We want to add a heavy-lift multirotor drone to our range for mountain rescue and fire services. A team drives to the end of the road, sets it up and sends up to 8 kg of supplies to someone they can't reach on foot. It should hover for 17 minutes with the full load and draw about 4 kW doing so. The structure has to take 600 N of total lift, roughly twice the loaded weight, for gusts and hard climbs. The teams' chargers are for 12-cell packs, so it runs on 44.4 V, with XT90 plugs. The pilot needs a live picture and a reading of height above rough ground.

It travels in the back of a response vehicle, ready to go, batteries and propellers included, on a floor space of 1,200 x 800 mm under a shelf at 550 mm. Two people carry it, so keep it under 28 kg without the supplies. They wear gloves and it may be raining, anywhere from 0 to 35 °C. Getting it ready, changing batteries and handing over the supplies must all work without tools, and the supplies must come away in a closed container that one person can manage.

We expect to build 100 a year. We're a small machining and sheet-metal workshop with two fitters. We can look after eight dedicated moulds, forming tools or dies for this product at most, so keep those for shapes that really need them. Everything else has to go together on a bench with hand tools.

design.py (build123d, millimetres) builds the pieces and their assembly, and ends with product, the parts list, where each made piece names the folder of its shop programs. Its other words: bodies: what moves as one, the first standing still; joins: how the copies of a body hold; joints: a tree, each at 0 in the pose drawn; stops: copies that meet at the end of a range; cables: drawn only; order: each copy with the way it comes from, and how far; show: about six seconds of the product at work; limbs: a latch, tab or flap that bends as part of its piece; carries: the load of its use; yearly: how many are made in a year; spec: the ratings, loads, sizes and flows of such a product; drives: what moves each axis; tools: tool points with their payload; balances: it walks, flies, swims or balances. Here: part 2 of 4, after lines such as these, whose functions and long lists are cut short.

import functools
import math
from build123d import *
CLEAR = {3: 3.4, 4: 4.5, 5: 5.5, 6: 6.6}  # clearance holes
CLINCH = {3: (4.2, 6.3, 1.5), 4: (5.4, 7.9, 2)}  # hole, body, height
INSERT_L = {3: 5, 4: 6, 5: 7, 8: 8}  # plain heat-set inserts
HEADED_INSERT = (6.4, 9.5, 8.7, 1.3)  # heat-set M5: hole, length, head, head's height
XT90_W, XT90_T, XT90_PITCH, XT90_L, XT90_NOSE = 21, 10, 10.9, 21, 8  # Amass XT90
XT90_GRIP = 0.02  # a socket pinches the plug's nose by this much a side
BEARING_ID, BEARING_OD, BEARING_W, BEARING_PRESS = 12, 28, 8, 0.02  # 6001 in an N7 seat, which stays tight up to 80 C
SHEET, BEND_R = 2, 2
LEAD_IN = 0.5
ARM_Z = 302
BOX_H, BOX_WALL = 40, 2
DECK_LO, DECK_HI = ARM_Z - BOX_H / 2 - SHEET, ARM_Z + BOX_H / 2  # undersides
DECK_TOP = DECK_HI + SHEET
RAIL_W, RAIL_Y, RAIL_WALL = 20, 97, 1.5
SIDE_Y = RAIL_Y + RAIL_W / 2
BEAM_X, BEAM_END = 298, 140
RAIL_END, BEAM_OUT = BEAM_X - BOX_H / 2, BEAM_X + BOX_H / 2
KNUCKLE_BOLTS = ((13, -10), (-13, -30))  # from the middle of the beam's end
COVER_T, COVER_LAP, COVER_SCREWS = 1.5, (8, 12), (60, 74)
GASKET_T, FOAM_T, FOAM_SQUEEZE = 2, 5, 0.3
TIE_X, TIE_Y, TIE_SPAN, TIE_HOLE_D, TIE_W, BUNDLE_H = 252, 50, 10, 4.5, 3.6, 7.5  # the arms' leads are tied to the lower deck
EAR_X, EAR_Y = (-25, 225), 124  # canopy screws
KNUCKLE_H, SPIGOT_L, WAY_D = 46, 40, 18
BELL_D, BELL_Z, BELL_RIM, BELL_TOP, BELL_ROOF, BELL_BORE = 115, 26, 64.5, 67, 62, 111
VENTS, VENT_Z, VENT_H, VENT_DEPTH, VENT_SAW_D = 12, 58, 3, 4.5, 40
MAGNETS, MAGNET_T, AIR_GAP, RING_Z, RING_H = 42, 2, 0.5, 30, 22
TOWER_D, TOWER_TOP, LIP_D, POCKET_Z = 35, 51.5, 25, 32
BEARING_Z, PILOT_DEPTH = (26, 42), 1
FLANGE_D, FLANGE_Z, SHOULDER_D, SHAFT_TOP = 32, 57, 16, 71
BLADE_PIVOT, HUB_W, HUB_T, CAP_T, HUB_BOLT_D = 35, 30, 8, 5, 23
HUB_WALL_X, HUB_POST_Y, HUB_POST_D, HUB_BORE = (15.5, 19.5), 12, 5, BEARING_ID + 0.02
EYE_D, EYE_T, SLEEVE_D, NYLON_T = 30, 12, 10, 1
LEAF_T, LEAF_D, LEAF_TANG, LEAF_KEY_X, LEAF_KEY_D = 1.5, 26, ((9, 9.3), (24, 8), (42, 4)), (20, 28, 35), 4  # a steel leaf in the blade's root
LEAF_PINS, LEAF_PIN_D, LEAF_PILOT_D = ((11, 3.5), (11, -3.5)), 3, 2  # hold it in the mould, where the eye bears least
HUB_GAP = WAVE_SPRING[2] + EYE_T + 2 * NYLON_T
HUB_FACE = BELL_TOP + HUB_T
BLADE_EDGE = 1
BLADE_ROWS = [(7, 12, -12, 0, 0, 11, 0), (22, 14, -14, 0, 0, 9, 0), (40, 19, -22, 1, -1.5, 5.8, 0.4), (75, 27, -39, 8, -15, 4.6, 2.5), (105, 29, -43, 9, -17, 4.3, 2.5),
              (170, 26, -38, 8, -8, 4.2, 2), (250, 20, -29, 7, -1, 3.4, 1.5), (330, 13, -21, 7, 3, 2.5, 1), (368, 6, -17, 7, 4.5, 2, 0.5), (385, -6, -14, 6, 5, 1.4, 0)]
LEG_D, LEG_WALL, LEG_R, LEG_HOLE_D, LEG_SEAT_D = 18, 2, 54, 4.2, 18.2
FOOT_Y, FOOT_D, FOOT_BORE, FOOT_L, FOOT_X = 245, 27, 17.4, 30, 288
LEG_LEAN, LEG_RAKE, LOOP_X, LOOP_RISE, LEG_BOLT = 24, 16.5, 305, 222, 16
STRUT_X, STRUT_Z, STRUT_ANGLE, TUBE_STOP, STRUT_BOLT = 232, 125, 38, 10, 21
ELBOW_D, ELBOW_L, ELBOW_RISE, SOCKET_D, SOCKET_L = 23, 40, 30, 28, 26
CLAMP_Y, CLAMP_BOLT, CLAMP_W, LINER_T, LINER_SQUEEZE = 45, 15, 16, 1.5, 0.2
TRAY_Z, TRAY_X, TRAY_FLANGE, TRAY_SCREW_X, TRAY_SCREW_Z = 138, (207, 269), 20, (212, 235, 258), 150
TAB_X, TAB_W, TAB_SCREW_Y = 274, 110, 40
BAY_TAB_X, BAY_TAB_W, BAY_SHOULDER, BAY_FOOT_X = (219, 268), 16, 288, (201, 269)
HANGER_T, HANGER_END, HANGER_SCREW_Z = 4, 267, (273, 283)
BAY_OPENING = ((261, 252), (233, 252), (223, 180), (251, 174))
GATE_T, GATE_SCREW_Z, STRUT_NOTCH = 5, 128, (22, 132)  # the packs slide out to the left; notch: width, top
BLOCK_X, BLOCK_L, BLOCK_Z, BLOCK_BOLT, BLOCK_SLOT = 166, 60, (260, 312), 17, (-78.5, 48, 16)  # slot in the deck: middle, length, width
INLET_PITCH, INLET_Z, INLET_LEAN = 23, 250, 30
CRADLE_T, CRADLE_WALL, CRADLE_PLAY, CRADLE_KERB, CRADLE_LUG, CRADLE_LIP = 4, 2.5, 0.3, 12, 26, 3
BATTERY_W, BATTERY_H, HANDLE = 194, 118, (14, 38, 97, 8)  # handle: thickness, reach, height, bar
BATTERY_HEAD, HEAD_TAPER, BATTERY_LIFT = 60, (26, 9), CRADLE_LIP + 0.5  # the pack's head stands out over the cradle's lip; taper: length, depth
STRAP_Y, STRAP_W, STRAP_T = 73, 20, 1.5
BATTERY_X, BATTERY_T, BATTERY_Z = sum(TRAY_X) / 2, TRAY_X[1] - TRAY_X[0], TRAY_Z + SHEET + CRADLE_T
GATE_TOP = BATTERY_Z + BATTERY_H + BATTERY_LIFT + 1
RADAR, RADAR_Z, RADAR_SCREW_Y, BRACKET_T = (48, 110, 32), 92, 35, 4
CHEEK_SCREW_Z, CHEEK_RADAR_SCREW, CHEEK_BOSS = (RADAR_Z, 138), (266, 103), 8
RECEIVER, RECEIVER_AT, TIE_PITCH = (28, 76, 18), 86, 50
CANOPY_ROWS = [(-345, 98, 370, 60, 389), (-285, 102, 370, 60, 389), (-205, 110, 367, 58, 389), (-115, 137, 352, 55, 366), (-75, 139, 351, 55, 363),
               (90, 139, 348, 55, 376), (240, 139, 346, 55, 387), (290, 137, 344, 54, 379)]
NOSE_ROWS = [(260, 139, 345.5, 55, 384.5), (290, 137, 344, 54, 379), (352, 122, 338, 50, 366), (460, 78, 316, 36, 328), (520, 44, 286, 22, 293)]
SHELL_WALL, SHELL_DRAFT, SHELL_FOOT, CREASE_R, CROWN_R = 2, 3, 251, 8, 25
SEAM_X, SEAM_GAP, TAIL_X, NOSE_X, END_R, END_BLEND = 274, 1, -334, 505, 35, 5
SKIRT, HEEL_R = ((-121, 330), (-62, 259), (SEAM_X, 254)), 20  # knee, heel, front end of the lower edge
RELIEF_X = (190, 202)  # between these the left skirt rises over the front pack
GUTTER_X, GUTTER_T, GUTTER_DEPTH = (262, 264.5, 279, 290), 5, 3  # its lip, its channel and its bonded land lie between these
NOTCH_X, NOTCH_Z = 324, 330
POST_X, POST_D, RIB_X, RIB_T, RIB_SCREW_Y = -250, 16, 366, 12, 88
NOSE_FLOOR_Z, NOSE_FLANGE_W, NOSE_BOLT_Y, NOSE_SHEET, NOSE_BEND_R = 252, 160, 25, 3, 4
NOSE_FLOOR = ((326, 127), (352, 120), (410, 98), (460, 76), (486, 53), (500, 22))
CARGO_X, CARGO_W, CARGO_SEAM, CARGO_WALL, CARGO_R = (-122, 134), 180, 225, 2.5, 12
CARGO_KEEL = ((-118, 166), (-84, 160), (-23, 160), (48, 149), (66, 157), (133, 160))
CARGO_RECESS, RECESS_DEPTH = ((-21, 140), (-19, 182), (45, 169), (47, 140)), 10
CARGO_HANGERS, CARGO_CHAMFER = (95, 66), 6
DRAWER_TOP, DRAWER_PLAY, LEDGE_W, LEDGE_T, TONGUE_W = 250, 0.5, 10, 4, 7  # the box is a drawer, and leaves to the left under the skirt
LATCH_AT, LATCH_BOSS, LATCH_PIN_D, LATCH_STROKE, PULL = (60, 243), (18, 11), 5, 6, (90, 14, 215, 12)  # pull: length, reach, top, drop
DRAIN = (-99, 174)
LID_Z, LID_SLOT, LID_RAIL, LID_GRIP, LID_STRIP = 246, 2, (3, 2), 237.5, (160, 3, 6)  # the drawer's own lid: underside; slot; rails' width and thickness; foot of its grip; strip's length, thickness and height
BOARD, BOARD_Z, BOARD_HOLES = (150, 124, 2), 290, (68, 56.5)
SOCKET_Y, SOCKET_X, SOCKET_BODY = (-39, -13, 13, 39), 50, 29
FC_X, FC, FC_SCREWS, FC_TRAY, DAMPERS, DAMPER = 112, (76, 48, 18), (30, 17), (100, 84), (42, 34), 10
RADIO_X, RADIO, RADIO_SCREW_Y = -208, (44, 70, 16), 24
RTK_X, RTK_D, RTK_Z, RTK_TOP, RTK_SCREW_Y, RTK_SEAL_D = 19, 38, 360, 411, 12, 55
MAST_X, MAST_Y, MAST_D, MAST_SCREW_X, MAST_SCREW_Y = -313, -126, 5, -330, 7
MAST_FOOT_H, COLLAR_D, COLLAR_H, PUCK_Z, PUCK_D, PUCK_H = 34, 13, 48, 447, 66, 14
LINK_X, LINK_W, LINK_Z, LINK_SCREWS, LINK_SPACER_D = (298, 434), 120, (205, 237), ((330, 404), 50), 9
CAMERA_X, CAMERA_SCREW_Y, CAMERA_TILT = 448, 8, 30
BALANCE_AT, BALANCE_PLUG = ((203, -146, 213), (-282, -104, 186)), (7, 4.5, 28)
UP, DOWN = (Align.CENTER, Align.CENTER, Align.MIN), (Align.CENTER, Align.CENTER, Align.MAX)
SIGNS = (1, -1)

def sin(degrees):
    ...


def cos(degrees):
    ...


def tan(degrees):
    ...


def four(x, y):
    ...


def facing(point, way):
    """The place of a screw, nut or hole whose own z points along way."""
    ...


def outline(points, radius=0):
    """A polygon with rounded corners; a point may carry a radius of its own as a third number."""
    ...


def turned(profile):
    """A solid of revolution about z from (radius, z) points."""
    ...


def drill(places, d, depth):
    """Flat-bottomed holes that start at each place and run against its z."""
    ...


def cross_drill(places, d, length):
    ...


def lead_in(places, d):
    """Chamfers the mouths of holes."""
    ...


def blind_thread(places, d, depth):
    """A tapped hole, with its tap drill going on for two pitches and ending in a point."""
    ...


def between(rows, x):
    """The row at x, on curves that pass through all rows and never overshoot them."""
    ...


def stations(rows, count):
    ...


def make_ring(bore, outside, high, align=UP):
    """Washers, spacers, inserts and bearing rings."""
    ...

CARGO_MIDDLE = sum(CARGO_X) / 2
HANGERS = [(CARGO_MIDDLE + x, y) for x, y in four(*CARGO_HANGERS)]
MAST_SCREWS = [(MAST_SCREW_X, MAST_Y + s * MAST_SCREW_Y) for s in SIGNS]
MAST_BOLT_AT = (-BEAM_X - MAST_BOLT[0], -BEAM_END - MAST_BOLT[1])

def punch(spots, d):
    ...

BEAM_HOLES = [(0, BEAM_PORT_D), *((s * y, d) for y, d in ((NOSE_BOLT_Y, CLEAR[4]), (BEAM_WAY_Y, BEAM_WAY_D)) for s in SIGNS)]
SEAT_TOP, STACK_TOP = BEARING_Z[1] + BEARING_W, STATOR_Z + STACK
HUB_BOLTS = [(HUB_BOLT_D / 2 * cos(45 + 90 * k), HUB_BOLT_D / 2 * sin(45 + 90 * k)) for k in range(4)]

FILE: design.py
BELL_OUTSIDE = [(HUB_W / 2 + 3, BELL_TOP), (BELL_D / 2 - LEAD_IN, BELL_RIM), (BELL_D / 2, BELL_RIM - LEAD_IN), (BELL_D / 2, BELL_Z)]
BELL_INSIDE = [(BELL_BORE / 2 + LEAD_IN, BELL_Z), (BELL_BORE / 2, BELL_Z + LEAD_IN), (BELL_BORE / 2, RING_Z + RING_H), (BELL_BORE / 2 - 0.8, RING_Z + RING_H), (BELL_BORE / 2 - 0.8, BELL_ROOF), (HUB_BORE / 2, BELL_ROOF), (HUB_BORE / 2, BELL_TOP)]
VENT_R = BELL_D / 2 + VENT_SAW_D / 2 - VENT_DEPTH


@functools.cache
def make_bell():
    with BuildPart() as bell:
        add(turned(BELL_OUTSIDE + BELL_INSIDE))
        with BuildSketch(Plane.XY.offset(VENT_Z)):
            with PolarLocations(VENT_R, VENTS):
                Circle(VENT_SAW_D / 2)
        extrude(amount=VENT_H, mode=Mode.SUBTRACT)
        drill([Pos(x, y, BELL_TOP) for x, y in HUB_BOLTS], CLEAR[4], BELL_TOP - BELL_ROOF)
    return bell.part


SHAFT_END, SHAFT_THREAD = BEARING_Z[0] + 0.2, 13
SHAFT_TOP_SIDE = [(BEARING_ID / 2 - 0.01 - LEAD_IN, SHAFT_TOP), (BEARING_ID / 2 - 0.01, SHAFT_TOP - LEAD_IN), (BEARING_ID / 2 - 0.01, BELL_ROOF), (FLANGE_D / 2, BELL_ROOF)]
SHAFT_LOW_SIDE = [(FLANGE_D / 2, FLANGE_Z), (SHOULDER_D / 2, FLANGE_Z), (SHOULDER_D / 2, SEAT_TOP), (BEARING_ID / 2, SEAT_TOP), (BEARING_ID / 2, SHAFT_END + LEAD_IN), (BEARING_ID / 2 - LEAD_IN, SHAFT_END)]


@functools.cache
def make_motor_shaft():
    with BuildPart() as shaft:
        add(turned([(0, SHAFT_TOP), *SHAFT_TOP_SIDE, *SHAFT_LOW_SIDE, (0, SHAFT_END)]))
        blind_thread([facing((0, 0, SHAFT_END), (0, 0, -1))], 6, SHAFT_THREAD)
        drill([Pos(x, y, BELL_ROOF) for x, y in HUB_BOLTS], 4, BELL_ROOF - FLANGE_Z)
    return shaft.part


SPACER_L = BEARING_Z[1] - BEARING_Z[0] - BEARING_W
INNER_SPACER, OUTER_SPACER, BLADE_SLEEVE = (BEARING_ID + 0.1, SHOULDER_D, SPACER_L), (LIP_D, BEARING_OD - 0.08, SPACER_L), (6.2, SLEEVE_D - 0.1, HUB_GAP)  # bore, outside, length
LINK_SPACER = (CLEAR[4], LINK_SPACER_D, NOSE_FLOOR_Z - LINK_Z[1])


def make_inner_spacer():
    return make_ring(*INNER_SPACER)


def make_outer_spacer():
    return make_ring(*OUTER_SPACER)


def make_blade_sleeve():
    return make_ring(*BLADE_SLEEVE)


def make_link_spacer():
    return make_ring(*LINK_SPACER)


@functools.cache
def make_hub():
    with BuildPart() as hub:
        with BuildSketch(Plane.XY.offset(BELL_TOP)):
            SlotCenterToCenter(2 * BLADE_PIVOT, HUB_W)
            punch([(0, 0)], HUB_BORE)
            punch(HUB_BOLTS, CLEAR[4])
            punch([(s * BLADE_PIVOT, 0) for s in SIGNS], 6)
        extrude(amount=HUB_T)
        with BuildSketch(Plane.XY.offset(HUB_FACE)):
            with Locations(*[(s * sum(HUB_WALL_X) / 2, 0) for s in SIGNS]):
                Rectangle(HUB_WALL_X[1] - HUB_WALL_X[0], HUB_W)
            with Locations(*[(0, s * HUB_POST_Y) for s in SIGNS]):
                Circle(HUB_POST_D / 2)
        extrude(amount=HUB_GAP)
        lead_in([facing((0, 0, BELL_TOP), (0, 0, -1))], HUB_BORE)
    return hub.part


@functools.cache
def make_hub_cap():
    with BuildPart() as cap:
        with BuildSketch():
            SlotCenterToCenter(2 * BLADE_PIVOT, HUB_W)
            punch([(s * BLADE_PIVOT, 0) for s in SIGNS], CLEAR[6])
            SlotOverall(26, 14, mode=Mode.SUBTRACT)
        extrude(amount=CAP_T)
    return cap.part


def blade_curves(x):
    """The upper and the lower side of the section at x, each from the leading to the trailing edge."""
    _, lead, trail, lead_z, trail_z, thick, camber = between(BLADE_ROWS, x)
    sides = []
    for s in SIGNS:
        points = []
        for f in (0, 0.08, 0.2, 0.35, 0.55, 0.78, 1):
            swell = sin(180 * f ** 0.7)
            points.append((x, lead + (trail - lead) * f, lead_z + (trail_z - lead_z) * f + 4 * camber * f * (1 - f) + s * (BLADE_EDGE + (thick - BLADE_EDGE) * swell) / 2))
        sides.append(points)
    return sides


def blade_spline(points):
    return Edge.make_spline([Vector(p) for p in points], parameters=[0, 0.08, 0.2, 0.35, 0.55, 0.78, 1])


BLADE_STATIONS = stations(BLADE_ROWS, 27)
EYE_BORE, EYE_DRAFT = SLEEVE_D + 0.1, 0.1
# A blade pulls 1.4 kN in hover and 2.8 kN at 4,100 rpm. Its eye is solid, with 215 mm2 of nylon beside the bore: 26 MPa at the bore's edge in hover.
# Above that load the leaf bears on the sleeve too; its 24 mm2 would hold twice the full pull alone. It also halves the wall that has to freeze.
# Blades are paired to 0.2 % of their moment, and each rotor is balanced with epoxy putty under the bell's roof


def leaf_outline():
    with BuildSketch(mode=Mode.PRIVATE) as shape:
        Circle(LEAF_D / 2)
        add(outline([(0, 0, 0), (*LEAF_TANG[0], 0), (*LEAF_TANG[1], 20), (*LEAF_TANG[2], 3), *((x, -y, r) for (x, y), r in zip(LEAF_TANG[::-1], (3, 20, 0)))]))
        fillet([v for v in shape.vertices() if abs(math.hypot(v.X, v.Y) - LEAF_D / 2) < 0.01 and v.X > 0], 6)
        punch([(x, 0) for x in LEAF_KEY_X], LEAF_KEY_D)
    return shape.sketch


@functools.cache
def make_blade_leaf():
    with BuildPart() as leaf:
        with BuildSketch():
            add(leaf_outline())
            punch([(0, 0)], EYE_BORE + 0.1)
            punch(LEAF_PINS, LEAF_PILOT_D)
        extrude(amount=LEAF_T / 2, both=True)
    return leaf.part


@functools.cache
def blade_outside():
    sections = []
    for x in BLADE_STATIONS:
        upper, lower = blade_curves(x)
        sections.append(Face(Wire([blade_spline(upper), Edge.make_line(upper[-1], lower[-1]), blade_spline(lower), Edge.make_line(lower[0], upper[0])])))
    top = EYE_T / 2
    with BuildPart(mode=Mode.PRIVATE) as blade:
        loft(sections)
        add(turned([(EYE_BORE / 2, 0), (EYE_BORE / 2 + EYE_DRAFT, top), (EYE_D / 2 - EYE_DRAFT, top), (EYE_D / 2, 0), (EYE_D / 2 - EYE_DRAFT, -top), (EYE_BORE / 2 + EYE_DRAFT, -top)]))
        cross_drill([Pos(*spot) for spot in LEAF_PINS], LEAF_PIN_D, EYE_T)
    return blade.part


@functools.cache
def make_blade_ccw():
    with BuildPart() as blade:
        add(blade_outside())
        extrude(leaf_outline(), LEAF_T / 2, both=True, mode=Mode.SUBTRACT)
    return blade.part


@functools.cache
def make_blade_cw():
    with BuildPart() as blade:
        add(mirror(make_blade_ccw(), Plane.XZ, mode=Mode.PRIVATE))
    return blade.part


# ================================================================ Legs and battery bays

FOOT_Z = FOOT_D / 2
LOOP_START = STRUT_X + TUBE_STOP
LOOP_KNEE = (LOOP_X + LEG_R * cos(LEG_RAKE), LEG_R + LEG_R * sin(LEG_RAKE))
LOOP_TOP = (LOOP_KNEE[0] - LOOP_RISE * sin(LEG_RAKE), LOOP_KNEE[1] + LOOP_RISE * cos(LEG_RAKE))
LEG_HEAD = Pos(*LOOP_TOP) * Rot(0, 0, LEG_RAKE)  # y up the tube, z along its bolt
STRUT_KNEE = FOOT_Y - (STRUT_Z - FOOT_Z) / tan(STRUT_ANGLE)
STRUT_LEG = (STRUT_Z - FOOT_Z) / sin(STRUT_ANGLE) - TUBE_STOP


def leg_place(sx, sy, lean=LEG_LEAN):
    """x outward along the foot, y up a tube that leans in from it."""
    along, up = Vector(sx, 0, 0), Vector(0, -sy * sin(lean), cos(lean))
    return Plane((0, sy * FOOT_Y, FOOT_Z), x_dir=along, z_dir=along.cross(up)).location


def elbow_place(sx, sy):
    return leg_place(sx, sy, 90 - STRUT_ANGLE) * Pos(STRUT_X, 0)


@functools.cache
def make_leg_loop():
    with BuildPart() as loop:
        with BuildLine() as path:
            Line((LOOP_START, 0), (LOOP_X, 0))
            CenterArc((LOOP_X, LEG_R), LEG_R, -90, 90 + LEG_RAKE)
            Line(LOOP_KNEE, LOOP_TOP)
        with BuildSketch(Plane.YZ.offset(LOOP_START)):
            Circle(LEG_D / 2)
            Circle(LEG_D / 2 - LEG_WALL, mode=Mode.SUBTRACT)
        sweep(path=path.wire())
        cross_drill([LEG_HEAD * Pos(0, -LEG_BOLT)], LEG_HOLE_D, LEG_D + 2)
    return loop.part


STRUT_END = (FOOT_Y - TUBE_STOP * cos(STRUT_ANGLE), FOOT_Z + TUBE_STOP * sin(STRUT_ANGLE))
STRUT_HOLES = [(s * (FOOT_Y - STRUT_BOLT * cos(STRUT_ANGLE)), FOOT_Z + STRUT_BOLT * sin(STRUT_ANGLE)) for s in SIGNS]


@functools.cache
def make_leg_strut():
    with BuildPart() as strut:
        with BuildLine() as path:
            FilletPolyline((0, -STRUT_END[0], STRUT_END[1]), (0, -STRUT_KNEE, STRUT_Z), (0, STRUT_KNEE, STRUT_Z), (0, *STRUT_END), radius=LEG_R)
        with BuildSketch(Plane((0, -STRUT_END[0], STRUT_END[1]), z_dir=(0, cos(STRUT_ANGLE), sin(STRUT_ANGLE)))):
            Circle(LEG_D / 2)
            Circle(LEG_D / 2 - LEG_WALL, mode=Mode.SUBTRACT)
        sweep(path=path.wire())
        cross_drill([facing((0, y, z), (1, 0, 0)) for y, z in STRUT_HOLES], LEG_HOLE_D, LEG_D + 2)
    return strut.part


SOCKET_PLATE, SOCKET_BOSS = 12, SOCKET_D + 2


@functools.cache
def make_leg_socket_a():
    """For the front left and rear right corner; its origin is under the middle of the beam's end."""
    head = Pos(-BEAM_X, -BEAM_END, -DECK_LO) * leg_place(1, 1) * LEG_HEAD
    with BuildPart() as socket:
        with Locations(head * facing((0, 8, 0), (0, 1, 0))):
            Cylinder(SOCKET_D / 2, SOCKET_L + 8, align=DOWN)
        with Locations(head * Pos(0, -LEG_BOLT)):
            Cylinder(5.5, SOCKET_BOSS)
        split(bisect_by=Plane.XY.offset(-2), keep=Keep.BOTTOM)
        with BuildSketch():
            with Locations((0, -SPIGOT_L / 2)):
                RectangleRounded(BOX_H, SPIGOT_L, 4)
        extrude(amount=-SOCKET_PLATE)
        mouth = head * facing((0, -SOCKET_L, 0), (0, -1, 0))
        drill([mouth], LEG_SEAT_D, SOCKET_L)
        lead_in([mouth], LEG_SEAT_D)
        cross_drill([head * Pos(0, -LEG_BOLT)], CLEAR[4], SOCKET_BOSS)
        hole, length, insert_head, high = HEADED_INSERT
        for d, depth in ((hole, length + 1), (insert_head, high)):
            drill([Pos(*spot) for spot in KNUCKLE_BOLTS], d, depth)
    return socket.part


@functools.cache
def make_leg_socket_b():
    with BuildPart() as socket:
        add(mirror(make_leg_socket_a(), Plane.XZ, mode=Mode.PRIVATE))
    return socket.part


ELBOW_BOSS = 24


@functools.cache
def make_foot_elbow():
    with BuildPart() as elbow:
        with Locations(facing((-ELBOW_D / 2, 0, 0), (1, 0, 0))):
            add(turned([(0, 0), (ELBOW_D / 2, 0, 5), (ELBOW_D / 2, ELBOW_D / 2 + ELBOW_L), (0, ELBOW_D / 2 + ELBOW_L)]))
        with Locations(facing((0, 0, 0), (0, 1, 0))):
            Cylinder(ELBOW_D / 2 - 0.5, ELBOW_RISE, align=UP)
        with Locations(facing((0, STRUT_BOLT, 0), (1, 0, 0))):
            Cylinder(5, ELBOW_BOSS)
        for way, reach in ((Vector(1, 0, 0), ELBOW_L), (Vector(0, 1, 0), ELBOW_RISE)):
            drill([facing(way * reach, way)], LEG_SEAT_D, reach - TUBE_STOP)
            lead_in([facing(way * reach, way)], LEG_SEAT_D)
        cross_drill([facing((0, STRUT_BOLT, 0), (1, 0, 0))], CLEAR[4], ELBOW_BOSS)
    return elbow.part


@functools.cache
def make_foot_sleeve():
    bore, r, end = FOOT_BORE / 2, FOOT_D / 2, FOOT_L / 2
    half = [(bore, end, 0), (r - 1.5, end, 1), (r - 1.2, 10, 0.6), (r - 2, 9, 0.6), (r - 2, 7, 0.6), (r, 6, 1)]
    with BuildPart() as sleeve:
        add(turned(half + [(a, -z, c) for a, z, c in reversed(half)]))
    return sleeve.part


@functools.cache
def make_strut_clamp():
    """One half of a split clamp; the halves close on each other, and squeeze a rubber liner round the strut."""
    with BuildPart() as clamp:
        with BuildSketch():
            RectangleRounded(2 * CLAMP_BOLT + 11, CLAMP_W, 3)
            punch([(s * CLAMP_BOLT, 0) for s in SIGNS], CLEAR[4])
        extrude(amount=TRAY_Z - STRUT_Z)
        cross_drill([facing((0, 0, 0), (0, 1, 0))], LEG_D + 2 * LINER_T * (1 - LINER_SQUEEZE), CLAMP_W)
    return clamp.part


BAY_EDGE = (BAY_TAB_X[0] - BAY_TAB_W / 2, BAY_TAB_X[1] + BAY_TAB_W / 2)
PLATE_Y = SIDE_Y + HANGER_T
HANGER_SCREWS = [(x, z) for x in BAY_TAB_X for z in HANGER_SCREW_Z]
GATE_SCREW_X, GATE_FOOT = TRAY_SCREW_X[::2], TRAY_Z + SHEET - TRAY_FLANGE


@functools.cache
def make_bay_plate():
    """Its x and y are the aircraft's x and z."""
    with BuildPart() as plate:
        with BuildSketch():
            add(outline([(BAY_FOOT_X[0], TRAY_Z), (BAY_FOOT_X[1], TRAY_Z), (BAY_EDGE[1], BAY_SHOULDER), (BAY_EDGE[0], BAY_SHOULDER)], 3))
            add(outline(BAY_OPENING, 7), mode=Mode.SUBTRACT)
            punch(HANGER_SCREWS + [(x, TRAY_SCREW_Z) for x in TRAY_SCREW_X], CLEAR[3])
        extrude(amount=SHEET / 2, both=True)
    return plate.part


@functools.cache
def make_bay_hanger():
    """Its y is the aircraft's z."""
    with BuildPart() as hanger:
        with BuildSketch():
            with Locations((0, (HANGER_END + DECK_HI) / 2)):
                RectangleRounded(BAY_TAB_W, DECK_HI - HANGER_END, 3)
            punch([(0, ARM_Z)], CLEAR[4])
            punch([(0, z) for z in HANGER_SCREW_Z], 3)
        extrude(amount=HANGER_T)
    return hanger.part


@functools.cache
def make_bay_gate():
    """The left wall of a bay: a frame that the pack slides through. Its x and y are the aircraft's x and z."""
    (back, front), (notch, notch_top) = BAY_EDGE, STRUT_NOTCH
    with BuildPart() as gate:
        with BuildSketch():
            add(outline([(BAY_FOOT_X[0], GATE_FOOT), (STRUT_X - notch / 2, GATE_FOOT), (STRUT_X - notch / 2, notch_top), (STRUT_X + notch / 2, notch_top), (STRUT_X + notch / 2, GATE_FOOT), (front, GATE_FOOT), (front, DECK_HI),
                         (front - BAY_TAB_W, DECK_HI), (front - BAY_TAB_W, DECK_LO - 6), (back + BAY_TAB_W, DECK_LO - 6), (back + BAY_TAB_W, DECK_HI), (back, DECK_HI), (back, BAY_SHOULDER, 20), (BAY_FOOT_X[0], GATE_TOP, 20)], 3))
            with Locations((BATTERY_X, (BATTERY_Z + 2 + GATE_TOP) / 2)):
                RectangleRounded(BATTERY_T + 2, GATE_TOP - BATTERY_Z - 2, 3, mode=Mode.SUBTRACT)
            punch([(x, ARM_Z) for x in BAY_TAB_X], CLEAR[4])
            punch([(x, GATE_SCREW_Z) for x in GATE_SCREW_X], CLEAR[3] + 0.2)
        extrude(amount=GATE_T / 2, both=True)
    return gate.part


def xt90_section(less=0):
    """Keyed by two cut corners."""
    w, t = XT90_W / 2 - less, XT90_T / 2 - less
    return outline([(-t, -w, 0.8), (t, -w, 0.8), (t, w - 2.5), (t - 2.5, w), (2.5 - t, w), (-t, w - 2.5)])


INLETS = [Plane((s * INLET_PITCH / 2, -RAIL_Y, INLET_Z), x_dir=(0, cos(INLET_LEAN), -sin(INLET_LEAN)), z_dir=(0, -sin(INLET_LEAN), -cos(INLET_LEAN))).location for s in SIGNS]


@functools.cache
def make_plug_guard():
    """Holds a pack's two sockets under the right rail, where a hand can grip the plugs; their leads rise through the deck in its collar."""
    (low, high), (slot_y, slot_l, slot_w) = BLOCK_Z, BLOCK_SLOT
    with BuildPart() as guard:
        with BuildSketch(Plane.YZ):
            add(outline([(-PLATE_Y, low, 2), (slot_y - 2, low, 2), (slot_y + slot_w / 2 + 1.5, DECK_LO - 2), (slot_y + slot_w / 2 + 1.5, DECK_LO), (-SIDE_Y, DECK_LO), (-SIDE_Y, high), (-PLATE_Y, high, 2)]))
        extrude(amount=BLOCK_L / 2, both=True)
        with BuildSketch(Pos(0, slot_y, DECK_LO)):
            RectangleRounded(slot_l - 0.6, slot_w - 0.6, 1)
        extrude(amount=SHEET + 0.5)
        for inlet in INLETS:
            extrude(inlet * xt90_section(-0.1), 45, dir=-Plane(inlet).z_dir, mode=Mode.SUBTRACT)
        drill([facing((s * BLOCK_BOLT, -PLATE_Y, ARM_Z), (0, -1, 0)) for s in SIGNS], CLEAR[4], HANGER_T)
    return guard.part


def flange(start, face, high, sheet=SHEET, radius=BEND_R):
    """The section of a sheet that lies on zero from start and turns up, with its outer face at face."""
    return outline([(start, 0), (face, 0, radius + sheet), (face, high), (face - sheet, high), (face - sheet, sheet, radius), (start, sheet)])


CLAMP_BOLTS = [(STRUT_X + x, y) for x, y in four(CLAMP_BOLT, CLAMP_Y)]


def bay_tray(gate):
    """On the gate's side, +y or -y, its flange is turned down and lets the strut through."""
    root, outer, edge = TAB_X - BEND_R - TRAY_X[1], BEND_R + SHEET, SIDE_Y - SHEET
    section = [(-PLATE_Y, TRAY_FLANGE, 0), (-PLATE_Y, 0, outer), (edge, 0, BEND_R), (edge, GATE_FOOT - TRAY_Z, 0), (SIDE_Y, GATE_FOOT - TRAY_Z, 0), (SIDE_Y, SHEET, outer), (SHEET - PLATE_Y, SHEET, BEND_R), (SHEET - PLATE_Y, TRAY_FLANGE, 0)]
    with BuildPart() as tray:
        with BuildSketch(Plane.YZ.offset(TRAY_X[0])):
            add(outline([(gate * y, z, r) for y, z, r in section]))
        extrude(amount=BATTERY_T)
        with BuildSketch(Plane.XZ):
            add(flange(TRAY_X[1], TAB_X + SHEET, TRAY_FLANGE))
        extrude(amount=TAB_W / 2, both=True)
        with BuildSketch():  # the tab's root is rounded
            with Locations((TRAY_X[1], 0)):
                Rectangle(root, TAB_W + 2 * root, align=(Align.MIN, Align.CENTER))
            punch([(TRAY_X[1] + root, s * (TAB_W / 2 + root)) for s in SIGNS], 2 * root)
        extrude(amount=SHEET)
        with BuildSketch(Pos(STRUT_X, gate * SIDE_Y, SHEET)):
            RectangleRounded(STRUT_NOTCH[0], 2 * (outer + 3), 2)
        extrude(amount=-TRAY_FLANGE, mode=Mode.SUBTRACT)
        drill([Pos(x, y, SHEET) for x, y in CLAMP_BOLTS], CLINCH[4][0], SHEET)
        drill([facing((x, -gate * PLATE_Y, TRAY_SCREW_Z - TRAY_Z), (0, -gate, 0)) for x in TRAY_SCREW_X], CLINCH[3][0], SHEET)
        drill([facing((x, gate * SIDE_Y, GATE_SCREW_Z - TRAY_Z), (0, gate, 0)) for x in GATE_SCREW_X], CLINCH[3][0], SHEET)
        drill([facing((TAB_X + SHEET, s * TAB_SCREW_Y, TRAY_SCREW_Z - TRAY_Z), (1, 0, 0)) for s in SIGNS], CLINCH[3][0], SHEET)
    return tray.part


def make_bay_tray():
    return bay_tray(1)


def make_rear_bay_tray():
    return bay_tray(-1)


@functools.cache
def make_battery_cradle():
    """The pack slides in on its runners, between kerbs, up to the end wall, and drops behind the lip; the straps keep it down."""
    side, end, wall = BATTERY_T / 2 + CRADLE_PLAY, BATTERY_W / 2 + CRADLE_PLAY, CRADLE_WALL
    near, far = STRAP_Y - STRAP_W / 2 - 1, STRAP_Y + STRAP_W / 2 + 1
    with BuildPart() as cradle:
        with BuildSketch():
            Rectangle(BATTERY_T, 2 * end)
            with GridLocations(0, 2 * CLAMP_Y + 10, 1, 2):
                RectangleRounded(BATTERY_T - 11, 78, 4, mode=Mode.SUBTRACT)
        extrude(amount=CRADLE_T)
        for start, stop, high in ((-end - 4, -far, CRADLE_LUG), (-near, near, CRADLE_KERB), (far, end + 6, CRADLE_LUG)):
            with BuildSketch(Plane.XZ.offset(-stop)):
                add(outline([(BATTERY_T / 2, 0), (side + wall, 0), (side + wall, high), (side + 1, high), (side, high - 2), (side, CRADLE_T), (BATTERY_T / 2, CRADLE_T)]))
                mirror(about=Plane.YZ)
            extrude(amount=stop - start)
        with BuildSketch(Plane.YZ):
            add(outline([(-end - 4, 0), (-end, 0), (-end, CRADLE_LUG), (-end - 4, CRADLE_LUG)]))
            add(outline([(end, 0), (end + 6, 0), (end + 6, CRADLE_T), (end + 2, CRADLE_T + CRADLE_LIP), (end, CRADLE_T + CRADLE_LIP)]))
        extrude(amount=side + 1, both=True)
        cross_drill([facing((0, s * TAB_SCREW_Y, TRAY_SCREW_Z - TRAY_Z - SHEET), (1, 0, 0)) for s in SIGNS], 8, 2 * BATTERY_T)  # room for the tab's nuts
    return cradle.part


@functools.cache
def make_battery():
    (thick, reach, high, bar), (taper, inset) = HANDLE, HEAD_TAPER
    side, neck, end, middle = BATTERY_T / 2, BATTERY_W / 2, BATTERY_W / 2 + BATTERY_HEAD, (BATTERY_LIFT + BATTERY_H) / 2
    with BuildPart() as pack:
        Box(BATTERY_T, BATTERY_W, BATTERY_H, align=UP)
        fillet(pack.edges().filter_by(Axis.Y), 3)
        with Locations(*[(s * BATTERY_T / 2, 0, BATTERY_H / 2) for s in SIGNS]):
            Box(1, 110, 76, mode=Mode.SUBTRACT)
        with BuildSketch(Plane.XZ.offset(-neck)):  # the head
            with Locations((0, middle)):
                RectangleRounded(BATTERY_T, BATTERY_H - BATTERY_LIFT, 3)
        extrude(amount=-BATTERY_HEAD)
        with BuildSketch():
            add(outline([(side, end - taper), (side, end), (side - inset, end)]))
            mirror(about=Plane.YZ)
        extrude(amount=BATTERY_H, mode=Mode.SUBTRACT)
        with BuildSketch(Plane.YZ):
            with Locations((end, middle)):
                RectangleRounded(2 * reach, high, 2 * bar)
                RectangleRounded(2 * (reach - bar), high - 2 * bar, bar, mode=Mode.SUBTRACT)
        extrude(amount=thick / 2, both=True)
    return pack.part


@functools.cache
def make_battery_strap():
    high = BATTERY_Z + BATTERY_H - TRAY_Z
    with BuildPart() as strap:
        with BuildSketch(Plane.XZ):
            with Locations((BATTERY_X, TRAY_Z + high / 2)):
                RectangleRounded(BATTERY_T + 2 * STRAP_T, high + 2 * STRAP_T, STRAP_T)
                Rectangle(BATTERY_T, high, mode=Mode.SUBTRACT)
        extrude(amount=STRAP_W / 2, both=True)
    return strap.part


@functools.cache
def make_plug():
    """XT90: its nose points to -z, its leads leave at the top."""
    with BuildPart() as plug:
        extrude(xt90_section(), XT90_L, dir=(0, 0, 1))
        extrude(xt90_section(1), XT90_NOSE, dir=(0, 0, -1))
        drill([facing((0, s * XT90_PITCH / 2, -XT90_NOSE), (0, 0, -1)) for s in SIGNS], 4.5, XT90_NOSE)
        with Locations(*[(s * XT90_T / 2, -1, z) for s in SIGNS for z in (5, 8, 11)]):
            Box(1, 12, 1.2, mode=Mode.SUBTRACT)
    return plug.part


def make_balance_plug():
    with BuildPart() as plug:  # JST PH, 13 ways
        Box(*BALANCE_PLUG)
        with Locations(*[(0, -BALANCE_PLUG[1] / 2, 2 * k) for k in range(-6, 7)]):
            Box(4, 1, 1, mode=Mode.SUBTRACT)
    return plug.part


@functools.cache
def make_board_socket():
    with BuildPart() as socket:  # XT90PW
        extrude(xt90_section(), SOCKET_BODY, dir=(0, 0, -1))
        extrude(xt90_section(1 + XT90_GRIP), XT90_NOSE, dir=(0, 0, -1), mode=Mode.SUBTRACT)
    return socket.part


RADAR_FACE = TAB_X + SHEET
BRACKET_Z = (RADAR_Z - RADAR[2] / 2 + 4, TRAY_Z + TRAY_FLANGE)
CHEEK_SCREWS = [(RADAR_FACE + CHEEK_BOSS / 2, z) for z in CHEEK_SCREW_Z]
RADAR_THREADS = [place for s in SIGNS for place in (facing((RADAR_FACE, s * RADAR_SCREW_Y, RADAR_Z), (1, 0, 0)), facing((CHEEK_RADAR_SCREW[0], s * RADAR[1] / 2, CHEEK_RADAR_SCREW[1]), (0, s, 0)))]
CHEEK_SEATS = [facing((x, s * RADAR[1] / 2, z), (0, s, 0)) for s in SIGNS for x, z in CHEEK_SCREWS]


def make_radar_bracket():
    low, high = BRACKET_Z
    with BuildPart() as bracket:
        with BuildSketch(Plane.YZ.offset(RADAR_FACE)):
            with Locations((0, (low + high) / 2)):
                Rectangle(RADAR[1], high - low)
                RectangleRounded(56, 30, 6, mode=Mode.SUBTRACT)
            punch([(s * TAB_SCREW_Y, TRAY_SCREW_Z) for s in SIGNS] + [(s * RADAR_SCREW_Y, RADAR_Z) for s in SIGNS], CLEAR[3])
        extrude(amount=BRACKET_T)
        with Locations(*[(RADAR_FACE + CHEEK_BOSS / 2, s * (RADAR[1] - CHEEK_BOSS) / 2, low) for s in SIGNS]):
            Box(CHEEK_BOSS, CHEEK_BOSS, high - low, align=UP)
        drill(CHEEK_SEATS, 4, INSERT_L[3] + 2)
    return bracket.part

@functools.cache
def make_radar_cheek():
    """Its x and y are the aircraft's x and z."""
    (low, high), (x, z) = BRACKET_Z, CHEEK_RADAR_SCREW
    with BuildPart() as cheek:
        with BuildSketch():
            add(outline([(RADAR_FACE - 5, low + 4), (RADAR_FACE + 15, low + 6), (RADAR_FACE + 15, high - 6), (RADAR_FACE - 1, high - 6), (RADAR_FACE - 5, TRAY_Z - 12), (x - 6, TRAY_Z - 16), (x - 6, z - 6), (RADAR_FACE - 5, z - 8)], 2))
            punch([*CHEEK_SCREWS, CHEEK_RADAR_SCREW], CLEAR[3])
        extrude(amount=SHEET / 2, both=True)
    return cheek.part


def make_radar():
    with BuildPart() as radar:
        with Locations((RADAR_FACE - RADAR[0] / 2, 0, RADAR_Z)):
            Box(*RADAR)
        fillet(radar.edges(), 2)
        drill(RADAR_THREADS, 3, 6)
    return radar.part


def make_receiver():
    """y along the strut, which lies under it."""
    with BuildPart() as receiver:
        with Locations((0, 0, LEG_D / 2)):
            Box(*RECEIVER, align=UP)
        fillet(receiver.edges(), 3)
    return receiver.part


def make_cable_tie():
    with BuildPart() as tie:
        with BuildSketch(Plane.XZ) as band:
            with Locations((0, (LEG_D + RECEIVER[2]) / 2)):
                RectangleRounded(RECEIVER[0], RECEIVER[2], 3)
            Circle(LEG_D / 2)
            make_hull()
            held = band.face()
            offset(amount=1)
            add(held, mode=Mode.SUBTRACT)
        extrude(amount=TIE_W / 2, both=True)
    return tie.part


# ================================================================ Canopy and nose

def shell_section(rows, x, wall, foot):
    _, wide, crease, crown, top = between(rows, x)
    rate = [b - a for a, b in zip(between(rows, x - 0.5), between(rows, x + 0.5))]
    slope = math.degrees(math.atan2(top - crease, wide - crown))
    side, shoulder, roof = wall * math.hypot(1, rate[1]), wall * math.hypot(1 / cos(slope), (rate[2] + rate[4]) / 2), wall * math.hypot(1, rate[4])
    half = [(wide - side + (crease - foot) * tan(SHELL_DRAFT), foot, 0), (wide - side, crease - shoulder + side * tan(slope), CREASE_R - wall), (crown, top - roof, CROWN_R - wall)]
    return Plane.YZ.offset(x) * outline(half + [(-y, z, r) for y, z, r in reversed(half)])


def shell_end(x, way, wide, wall, foot):
    """A drafted body that closes a shell at x with rounded corners."""
    plans, flare = [], math.degrees(math.atan2(170, 120))
    for z in (foot - 1, 420):
        inset = wall + (z - SKIRT[0][1]) * tan(SHELL_DRAFT)
        end, side = x - way * inset, wide - inset * tan(45 - flare / 2)
        half = [(end, side, END_R - wall), (end - way * 120, side + 170, 0), (x - way * 700, 250, 0)]
        plans.append(Pos(0, 0, z) * outline(half + [(a, -b, r) for a, b, r in reversed(half)]))
    return Solid.make_loft([plan.outer_wire() for plan in plans], ruled=True)


@functools.cache
def shell_body(nose, wall, foot=SHELL_FOOT - 6):
    """The outside of a shell or, with a wall, the room in it."""
    rows = NOSE_ROWS if nose else CANOPY_ROWS
    with BuildPart(mode=Mode.PRIVATE) as body:
        loft([shell_section(rows, x, wall, foot - wall) for x in stations(rows, 13 if nose else 30)])
        add(shell_end(NOSE_X, 1, 28, wall, foot - wall) if nose else shell_end(TAIL_X, -1, 66, wall, foot - wall), mode=Mode.INTERSECT)
        fillet([edge for edge in body.edges(Select.NEW) if (edge @ 0.5).Z > foot + 1], END_BLEND - wall)
    return body.part


RTK_HOLE_D = RTK_D + 4


@functools.cache
def make_canopy():
    with BuildPart() as canopy:
        add(shell_body(False, 0))
        add(shell_body(False, SHELL_WALL), mode=Mode.SUBTRACT)
        with BuildSketch(Plane.XZ):
            add(outline([(TAIL_X - 20, SKIRT[0][1]), SKIRT[0], (*SKIRT[1], HEEL_R), SKIRT[2], (SEAM_X, 420), (TAIL_X - 20, 420)]))
        extrude(amount=200, both=True, mode=Mode.INTERSECT)
        with BuildSketch(Plane.XZ):
            add(outline([(RELIEF_X[0], SKIRT[2][1]), SKIRT[2], (SEAM_X, GATE_TOP), (RELIEF_X[1], GATE_TOP)]))
        extrude(amount=-200, mode=Mode.SUBTRACT)
        drill([Pos(RTK_X, 0, RTK_TOP)], RTK_HOLE_D, RTK_TOP - DECK_TOP)
    return canopy.part


@functools.cache
def make_nose_cover():
    with BuildPart() as nose:
        add(shell_body(True, 0))
        add(shell_body(True, SHELL_WALL), mode=Mode.SUBTRACT)
        with BuildSketch(Plane.XZ):
            add(outline([(SEAM_X + SEAM_GAP, 420), (SEAM_X + SEAM_GAP, NOTCH_Z), (NOTCH_X, NOTCH_Z), (NOTCH_X, SHELL_FOOT), (NOSE_X + 20, SHELL_FOOT), (NOSE_X + 20, 420)]))
        extrude(amount=200, both=True, mode=Mode.INTERSECT)
    return nose.part


def make_seam_gutter():
    """Bonded in the nose cover, it laps under the canopy and leads the seam's rain out beside the frame."""
    def lining(start, end, depth):
        return Solid.make_loft([shell_section(NOSE_ROWS, x, SHELL_WALL + depth, SHELL_FOOT).outer_wire() for x in (start, (start + end) / 2, end)])

    lip, channel, land, end = GUTTER_X
    with BuildPart() as gutter:
        with Locations((land, 0, NOTCH_Z)):
            Box(end - land, 300, 100, align=(Align.MIN, Align.CENTER, Align.MIN))
        add(shell_body(True, SHELL_WALL), mode=Mode.INTERSECT)
        add(lining(channel, land, GUTTER_DEPTH))
        add(lining(lip, channel, 0.5))
        add(lining(lip - 1, end + 1, GUTTER_T), mode=Mode.SUBTRACT)
        split(bisect_by=Plane.XY.offset(NOTCH_Z))
    return gutter.part


BRACKET_H, BRACKET_L = 15, 30


@functools.cache
def make_canopy_bracket():
    """Its origin is at the screw, and y points to the skirt."""
    _, wide, crease, _, _ = between(CANOPY_ROWS, sum(EAR_X) / 2)
    reach = wide - SHELL_WALL - 0.15 + (crease - DECK_TOP) * tan(SHELL_DRAFT) - EAR_Y
    with BuildPart() as bracket:
        with BuildSketch(Plane.YZ):
            add(outline([(-6, 0), (reach, 0), (reach - BRACKET_H * tan(SHELL_DRAFT), BRACKET_H), (reach - 5, BRACKET_H), (5, 10), (-6, 10, 2)]))
        extrude(amount=BRACKET_L / 2, both=True)
        drill([facing((0, 0, 0), (0, 0, -1))], 5, INSERT_L[4] + 2)
    return bracket.part


def make_tail_post():
    with BuildPart() as post:
        with Locations((POST_X, 0, DECK_TOP)):
            add(turned([(0, 0), (POST_D / 2, 0), (POST_D / 2 - 2, 15), (POST_D / 2 - 2, 45), (POST_D, 60), (POST_D, 80), (0, 80)]))
        add(shell_body(False, SHELL_WALL), mode=Mode.INTERSECT)
        drill([facing((POST_X, 0, DECK_TOP), (0, 0, -1))], 5, INSERT_L[4] + 2)
    return post.part


NOSE_DECK, NOSE_FACE = NOSE_FLOOR_Z + NOSE_SHEET, BEAM_OUT + NOSE_SHEET


def make_nose_rib():
    with BuildPart() as rib:
        with BuildSketch(Plane.YZ.offset(RIB_X)):
            add(outline([(-150, NOSE_DECK), (-RIB_SCREW_Y + 8, NOSE_DECK), (-RIB_SCREW_Y + 8, NOSE_DECK + 12, 2), (-107, NOSE_DECK + 24, 8), (-104, 325, 10), (-46, 349, 20), (46, 349, 20), (104, 325, 10), (107, NOSE_DECK + 24, 8),
                         (RIB_SCREW_Y - 8, NOSE_DECK + 12, 2), (RIB_SCREW_Y - 8, NOSE_DECK), (150, NOSE_DECK), (150, 400), (-150, 400)]))
        extrude(amount=RIB_T / 2, both=True)
        add(shell_body(True, SHELL_WALL), mode=Mode.INTERSECT)
        drill([facing((RIB_X, s * RIB_SCREW_Y, NOSE_DECK), (0, 0, -1)) for s in SIGNS], 5, INSERT_L[4] + 2)
    return rib.part


LINK_SPOTS = [(x, s * LINK_SCREWS[1]) for x in LINK_SCREWS[0] for s in SIGNS]
NOSE_FLANGE_H, LINK_PORT = ARM_Z + 17 - NOSE_FLOOR_Z, (352, 24, 80)


def make_nose_floor():
    with BuildPart() as floor:
        with BuildSketch():
            add(outline([*NOSE_FLOOR, *((x, -y) for x, y in reversed(NOSE_FLOOR))], 6))
            with Locations((LINK_PORT[0], 0)):
                RectangleRounded(*LINK_PORT[1:], 6, mode=Mode.SUBTRACT)
            punch(LINK_SPOTS + [(RIB_X, s * RIB_SCREW_Y) for s in SIGNS], CLEAR[4])
            punch([(CAMERA_X, s * CAMERA_SCREW_Y) for s in SIGNS], CLEAR[3])
        extrude(amount=NOSE_SHEET)
        extrude(mirror(Plane.XZ * flange(-NOSE_FLOOR[0][0], -BEAM_OUT, NOSE_FLANGE_H, NOSE_SHEET, NOSE_BEND_R), Plane.YZ, mode=Mode.PRIVATE), NOSE_FLANGE_W / 2, both=True)
        for y, d in BEAM_HOLES:
            drill([facing((BEAM_OUT, y, ARM_Z - NOSE_FLOOR_Z), (-1, 0, 0))], d, NOSE_SHEET)
    return floor.part


# ================================================================ Cargo box

CARGO_L, DRAWER_SEAM, DRAWER_FRONT = CARGO_X[1] - CARGO_X[0], CARGO_SEAM - DRAWER_PLAY, CARGO_W / 2 - CARGO_R
LEDGE_Z, LEDGE = CARGO_SEAM + LEDGE_T, (CARGO_L + 2 - 2 * LEDGE_W, CARGO_W + 2 - 2 * LEDGE_W)  # the opening between the lid's ledges
UPSTAND = (LEDGE[0] - 2 * DRAWER_PLAY, LEDGE[1] - 2 * DRAWER_PLAY)
UPSTAND_BACK, LATCH_FACE = CARGO_MIDDLE - UPSTAND[0] / 2, CARGO_X[0] - LATCH_BOSS[1]
LATCH_PLACE, LATCH_REACH = facing((LATCH_FACE, *LATCH_AT), (-1, 0, 0)), UPSTAND_BACK - LATCH_FACE - 1.5


def cargo_body(wall):
    (back, back_z), *keel, (front, front_z) = CARGO_KEEL
    side = [(CARGO_X[0] + wall - 0.1, CARGO_SEAM + 20), (back + wall, back_z + wall, CARGO_R - wall), *((x, z + wall, 30) for x, z in keel), (front - wall, front_z + wall, CARGO_R - wall), (CARGO_X[1] - wall + 0.1, CARGO_SEAM + 20)]
    with BuildPart(mode=Mode.PRIVATE) as body:
        with BuildSketch(Plane.XZ):
            add(outline(side))
        extrude(amount=CARGO_W / 2 - wall, both=True)
        chamfer([edge for edge in body.edges() if abs(edge.center().Y) > 1 and edge.center().Z < CARGO_SEAM], CARGO_CHAMFER - wall * 0.6)
        with BuildSketch(Plane.XY.offset(DRAWER_SEAM - wall)):
            with Locations((CARGO_MIDDLE, 0)):
                RectangleRounded(CARGO_L - 2 * wall, CARGO_W - 2 * wall, CARGO_R - wall)
        extrude(amount=-100, mode=Mode.INTERSECT)
    return body.part


def lid_body(wall):
    with BuildPart(mode=Mode.PRIVATE) as body:
        with BuildSketch(Pos(CARGO_MIDDLE, 0, CARGO_SEAM)):
            RectangleRounded(CARGO_L + 2 - 2 * wall, CARGO_W + 2 - 2 * wall, CARGO_R + 1 - wall)
        with BuildSketch(Pos(CARGO_MIDDLE, 0, DECK_LO - wall)):
            RectangleRounded(CARGO_L - 2 * wall, CARGO_W - 2 - 2 * wall, CARGO_R - wall)
        loft()
    return body.part


def doorway(top):
    """The part of the lid's left wall that the drawer's front stands in for."""
    return Pos(CARGO_MIDDLE, DRAWER_FRONT, top) * Box(CARGO_L + 10, 20, top - DRAWER_SEAM, align=(Align.CENTER, Align.MIN, Align.MAX), mode=Mode.PRIVATE)


def recess(grow, start, depth):
    with BuildPart(mode=Mode.PRIVATE) as pair:
        with BuildSketch(Plane.XZ.offset(CARGO_W / 2 + start)):
            add(outline(CARGO_RECESS, 2))
            if grow:
                offset(amount=grow)
        extrude(amount=-start - depth)
        mirror(about=Plane.XZ)
    return pair.part


@functools.cache
def make_cargo_box():
    """A drawer: it hangs in the lid by a tongue along each end, and comes right out to be handed over."""
    (length, width), (pull_l, reach, top, drop), (latch_y, latch_z), left = UPSTAND, PULL, LATCH_AT, CARGO_W / 2
    with BuildPart() as box:
        add(cargo_body(0))
        with BuildSketch(Pos(CARGO_MIDDLE, 0, DRAWER_SEAM)):
            add(outline([(-length / 2, -width / 2, 5), (length / 2, -width / 2, 5), (length / 2, left - 1), (-length / 2, left - 1)]))
        extrude(amount=DRAWER_TOP - DRAWER_SEAM)
        add(Pos(0, 0, -DRAWER_PLAY) * lid_body(0) & doorway(DRAWER_TOP))
        with BuildSketch(Pos(CARGO_MIDDLE, 0, LEDGE_Z)):
            add(outline([(s * x, y) for s, way in ((1, 1), (-1, -1)) for x, y in [(length / 2, 6 - width / 2), (length / 2 + TONGUE_W, 14 - width / 2), (length / 2 + TONGUE_W, DRAWER_FRONT)][::way]]))
        extrude(amount=LEDGE_T)
        with BuildSketch(Pos(UPSTAND_BACK, 0, DRAWER_TOP)):  # the strike, whose ramp pushes the latch back
            add(outline([(0, latch_y - 32), (0, DRAWER_FRONT), (-TONGUE_W, DRAWER_FRONT), (-TONGUE_W, latch_y - 8)]))
        extrude(amount=2 * (latch_z - DRAWER_TOP) + 1.5)
        drill([facing((UPSTAND_BACK - TONGUE_W, latch_y, latch_z), (-1, 0, 0))], LATCH_PIN_D + 0.6, TONGUE_W)
        with BuildSketch(Plane.YZ.offset(CARGO_MIDDLE)):
            add(outline([(left, top + 4), (left + reach, top, 3), (left + reach, top - drop, 1), (left + reach - 3, top - drop, 1), (left + reach - 3, top - 3, 2), (left, top - 3)]))
        extrude(amount=pull_l / 2, both=True)
        add(cargo_body(CARGO_WALL) - recess(CARGO_WALL, 0, RECESS_DEPTH + CARGO_WALL), mode=Mode.SUBTRACT)
        for start, less in ((DRAWER_TOP, 2 * LID_RAIL[0]), (LID_Z - LID_RAIL[1], 0)):  # rails for the drawer's own lid stay along both ends
            with BuildSketch(Pos(CARGO_MIDDLE, (left - width / 2) / 2 - 0.25, start)):
                RectangleRounded(length - 2 * CARGO_WALL - less, left + width / 2 - 2 * CARGO_WALL - 0.5, CARGO_WALL)
            extrude(amount=DRAWER_SEAM - CARGO_WALL - start, mode=Mode.SUBTRACT)
        for less, high in ((0, LID_SLOT), (2 * LID_RAIL[0], DRAWER_TOP - LID_Z + 1)):  # the slot, and the way in over the back wall
            with Locations((CARGO_MIDDLE, left - CARGO_WALL - 0.5, LID_Z)):
                Box(length - 2 * CARGO_WALL - less, CARGO_W, high, align=(Align.CENTER, Align.MAX, Align.MIN), mode=Mode.SUBTRACT)
        with BuildSketch(Plane.XZ):
            add(outline(CARGO_RECESS, 2))
            offset(amount=4)
            add(outline([*CARGO_KEEL, (CARGO_X[1], CARGO_SEAM), (CARGO_X[0], CARGO_SEAM)]), mode=Mode.INTERSECT)
        rim = extrude(amount=CARGO_W / 2 + 2, both=True, mode=Mode.PRIVATE)
        add(rim & recess(5, 2, CARGO_CHAMFER))
        add(recess(0, 2, RECESS_DEPTH), mode=Mode.SUBTRACT)
        with Locations(facing((DRAIN[0], -CARGO_W / 2, DRAIN[1]), (0, -1, 0))):
            Cylinder(6, 9, align=DOWN)
        drill([facing((DRAIN[0], -CARGO_W / 2, DRAIN[1]), (0, -1, 0))], 6, 9)
    return box.part


@functools.cache
def make_cargo_lid():
    outside = lid_body(0)
    with BuildPart() as lid:
        add(outside)
        with Locations(LATCH_PLACE):
            Cylinder(LATCH_BOSS[0] / 2, LATCH_BOSS[1] + 1, align=DOWN)
        add(lid_body(CARGO_WALL), mode=Mode.SUBTRACT)
        for z, thick in ((CARGO_SEAM, LEDGE_T), (LEDGE_Z + LEDGE_T + DRAWER_PLAY, 3)):  # the drawer's tongues run between these ledges
            with BuildSketch(Pos(CARGO_MIDDLE, 0, z)):
                RectangleRounded(CARGO_L - 1, CARGO_W - 2, CARGO_R)
                RectangleRounded(*LEDGE, 5, mode=Mode.SUBTRACT)
            extrude(amount=thick)
        add(doorway(DRAWER_TOP + DRAWER_PLAY), mode=Mode.SUBTRACT)
        with Locations(*[(x, y, DECK_LO) for x, y in HANGERS]):
            Cylinder(8, 6, align=DOWN)
        for s in SIGNS:  # ribs take the load from the end walls to the hanger bosses
            with BuildSketch(*[Plane.XZ.offset(y) for y in (CARGO_HANGERS[1], -CARGO_HANGERS[1])]):
                add(outline([(CARGO_MIDDLE + s * x, z) for x, z in ((CARGO_HANGERS[0] + 6, DECK_LO - 1), (CARGO_HANGERS[0] + 6, DECK_LO - 6), (CARGO_L / 2 - 1, DRAWER_TOP + 3), (CARGO_L / 2 - 1, DECK_LO - 1))]))
            extrude(amount=CARGO_WALL / 2, both=True)
        drill([Pos(x, y, DECK_LO) for x, y in HANGERS], CLEAR[4], 6)
        drill([LATCH_PLACE], 9, INSERT_L[8] + 2)
        drill([LATCH_PLACE], LATCH_PIN_D + 0.6, LATCH_BOSS[1] + CARGO_WALL)
        with Locations(*[(CARGO_X[0] + 14 + 6 * k, s * CARGO_W / 2, DECK_LO - 9) for k in range(4) for s in SIGNS]):
            Box(3, 10, 9, mode=Mode.SUBTRACT)
    return lid.part


def make_drawer_lid():
    """It slides into the drawer from the back. Its turned edge is too close to the box for gloved fingers, so it still needs a pull tab."""
    front, grip, top = CARGO_W / 2 - CARGO_WALL - 2 * DRAWER_PLAY, -UPSTAND[1] / 2 - LID_STRIP[1], LID_Z + COVER_T
    with BuildPart() as lid:
        with BuildSketch(Plane.YZ.offset(CARGO_MIDDLE)):
            add(outline([(front, LID_Z, 0), (front, top, 0), (grip - COVER_T, top, BEND_R + COVER_T), (grip - COVER_T, LID_GRIP, 0), (grip, LID_GRIP, 0), (grip, LID_Z, BEND_R)]))
        extrude(amount=UPSTAND[0] / 2 - CARGO_WALL - DRAWER_PLAY, both=True)
    return lid.part


def make_lid_strip():
    """Both halves, shut: one is glued to the drawer and the other to its lid, and they part when the grip is pulled."""
    with BuildPart() as strip:
        with Locations((CARGO_MIDDLE, -UPSTAND[1] / 2, LID_GRIP + 0.5)):
            Box(*LID_STRIP, align=(Align.CENTER, Align.MAX, Align.MIN))
    return strip.part


PLUNGER_H, PLUNGER_THREAD, KNOB_D = 8, 8, 20


def make_latch_body():
    with BuildPart() as body:
        with BuildSketch():
            RegularPolygon(6.5, 6, major_radius=False)
        extrude(amount=PLUNGER_H)
        Cylinder(4, PLUNGER_THREAD, align=DOWN)
        Hole(LATCH_PIN_D / 2 + 0.03)
    return body.part


def make_latch_pin():
    with BuildPart() as pin:
        add(turned([(0, -LATCH_REACH), (LATCH_PIN_D / 2, -LATCH_REACH, 1), (LATCH_PIN_D / 2, PLUNGER_H), (5.5, PLUNGER_H), (5.5, PLUNGER_H + 8, 3), (KNOB_D / 2, PLUNGER_H + 10, 1), (KNOB_D / 2, PLUNGER_H + 15, 2), (0, PLUNGER_H + 15)]))
    return pin.part


# ================================================================ Avionics

def make_power_board():
    with BuildPart() as board:
        with BuildSketch():
            Rectangle(*BOARD[:2])
            punch(four(*BOARD_HOLES), 3.2)
            punch([(x, y + dy) for y in SOCKET_Y for x, dy in four(SOCKET_X, XT90_PITCH / 2)], 3.8)  # the sockets' pins
        extrude(amount=BOARD[2])
    return board.part


def make_controller_tray():
    with BuildPart() as tray:
        with BuildSketch():
            RectangleRounded(*FC_TRAY, 8)
            RectangleRounded(40, 22, 6, mode=Mode.SUBTRACT)
            punch(four(*DAMPERS) + four(*FC_SCREWS), CLEAR[3])
        extrude(amount=SHEET)
    return tray.part


@functools.cache
def make_damper():
    with BuildPart() as damper:
        add(turned([(1.5, 0), (5, 0), (5, 2), (4, DAMPER / 2), (5, DAMPER - 2), (5, DAMPER), (1.5, DAMPER), (1.5, DAMPER / 2 + 0.3), (0, DAMPER / 2 + 0.3), (0, DAMPER / 2 - 0.3), (1.5, DAMPER / 2 - 0.3)]))
    return damper.part


def electronics_case(size, screws):
    with BuildPart() as case:
        with BuildSketch():
            RectangleRounded(*size[:2], 4)
        extrude(amount=size[2])
        chamfer(case.edges().group_by(Axis.Z)[-1], 1.5)
        with Locations(*[(0, y, size[2]) for y in range(-12, 13, 6)]):
            Box(size[0] - 16, 2.5, 2, mode=Mode.SUBTRACT)
        drill([facing((x, y, 0), (0, 0, -1)) for x, y in screws], 3, 6)
    return case.part


def make_flight_controller():
    return electronics_case(FC, four(*FC_SCREWS))


def make_telemetry_radio():
    return electronics_case(RADIO, [(0, s * RADIO_SCREW_Y) for s in SIGNS])


ROOF_Z, ROOF_RISE = between(CANOPY_ROWS, RTK_X)[4] - SHELL_WALL, between(CANOPY_ROWS, RTK_X + 0.5)[4] - between(CANOPY_ROWS, RTK_X - 0.5)[4]
SEAL_SEAT = facing((0, 0, ROOF_Z - FOAM_T * (1 - FOAM_SQUEEZE) - DECK_TOP), (-ROOF_RISE, 0, 1))


def make_antenna_stand():
    """Its collar slopes like the roof, and presses a foam ring against it."""
    high = RTK_Z - DECK_TOP
    with BuildPart() as stand:
        add(turned([(7, 0), (RTK_D / 2 - 1, 0), (RTK_D / 2 - 1, high - 3), (RTK_SEAL_D / 2 + 1, high - 3), (RTK_SEAL_D / 2 + 1, high + 10), (RTK_D / 2 + 1.3, high + 10), (RTK_D / 2 + 1.3, high), (7, high)]))
        split(bisect_by=Plane(SEAL_SEAT), keep=Keep.BOTTOM)
        drill([Pos(0, s * RTK_SCREW_Y, high) for s in SIGNS], CLEAR[3], high)
        with Locations((RTK_D / 4, 0, 20)):
            Box(RTK_D / 2, 10, 24, mode=Mode.SUBTRACT)
    return stand.part


def make_roof_seal():
    return make_ring(RTK_D + 1, RTK_SEAL_D, FOAM_T)


def make_rtk_antenna():
    high = RTK_TOP - RTK_Z
    with BuildPart() as antenna:
        add(turned([(0, 0), (RTK_D / 2 + 1, 0), (RTK_D / 2 + 1, 24), (RTK_D / 2, 26), (RTK_D / 2 - 1, high, 2.5), (0, high)]))
        drill([facing((0, s * RTK_SCREW_Y, 0), (0, 0, -1)) for s in SIGNS], 3, 9)
    return antenna.part


MAST_FOOT_T, COLLAR_SEAT, COLLAR_BORE, SEAT_T, SEAT_BOSS, PUCK_SCREW_X = 5, 14, 22, 6, 12, 20
MAST_FOOT_W, PINCH_SCREWS, PINCH_SLIT = 20, (9.3, 22), 1.5


def make_mast_foot():
    """Its origin is under the mast."""
    back, bolt = MAST_SCREW_X - MAST_X, (MAST_BOLT_AT[0] - MAST_X, MAST_BOLT_AT[1] - MAST_Y)
    with BuildPart() as foot:
        with BuildSketch():
            add(outline([(back - 6, -13), (bolt[0] + 6, -13), (bolt[0] + 6, 10), (13, 13), (back - 6, 13)], 3))
            punch([bolt], CLEAR[4])
            punch([(x - MAST_X, y - MAST_Y) for x, y in MAST_SCREWS], CLEAR[3])
        extrude(amount=MAST_FOOT_T)
        with BuildSketch(Plane.XZ):
            add(outline([(-13, 0), (13, 0), (13, MAST_FOOT_H - 7), (9, MAST_FOOT_H, 2), (-9, MAST_FOOT_H, 2), (-13, MAST_FOOT_H - 7)]))
            punch([(s * PINCH_SCREWS[0], PINCH_SCREWS[1]) for s in SIGNS], CLEAR[3])
        extrude(amount=MAST_FOOT_W / 2, both=True)
        with Locations((0, 0, 2 * MAST_FOOT_T)):
            Box(30, PINCH_SLIT, MAST_FOOT_H, align=UP, mode=Mode.SUBTRACT)
        drill([Pos(0, 0, MAST_FOOT_H)], COLLAR_D + 0.1, COLLAR_SEAT)
        drill([facing((-BEAM_X - KNUCKLE_BOLTS[0][0] - MAST_X, -BEAM_END - KNUCKLE_BOLTS[0][1] - MAST_Y, 0), (0, 0, -1))], 10.5, 3.5)
        with Locations(*[(0, s * MAST_FOOT_W / 2, 13) for s in SIGNS]):
            Box(10, 4, 10, mode=Mode.SUBTRACT)
    return foot.part


COLLAR_L = COLLAR_H + COLLAR_SEAT
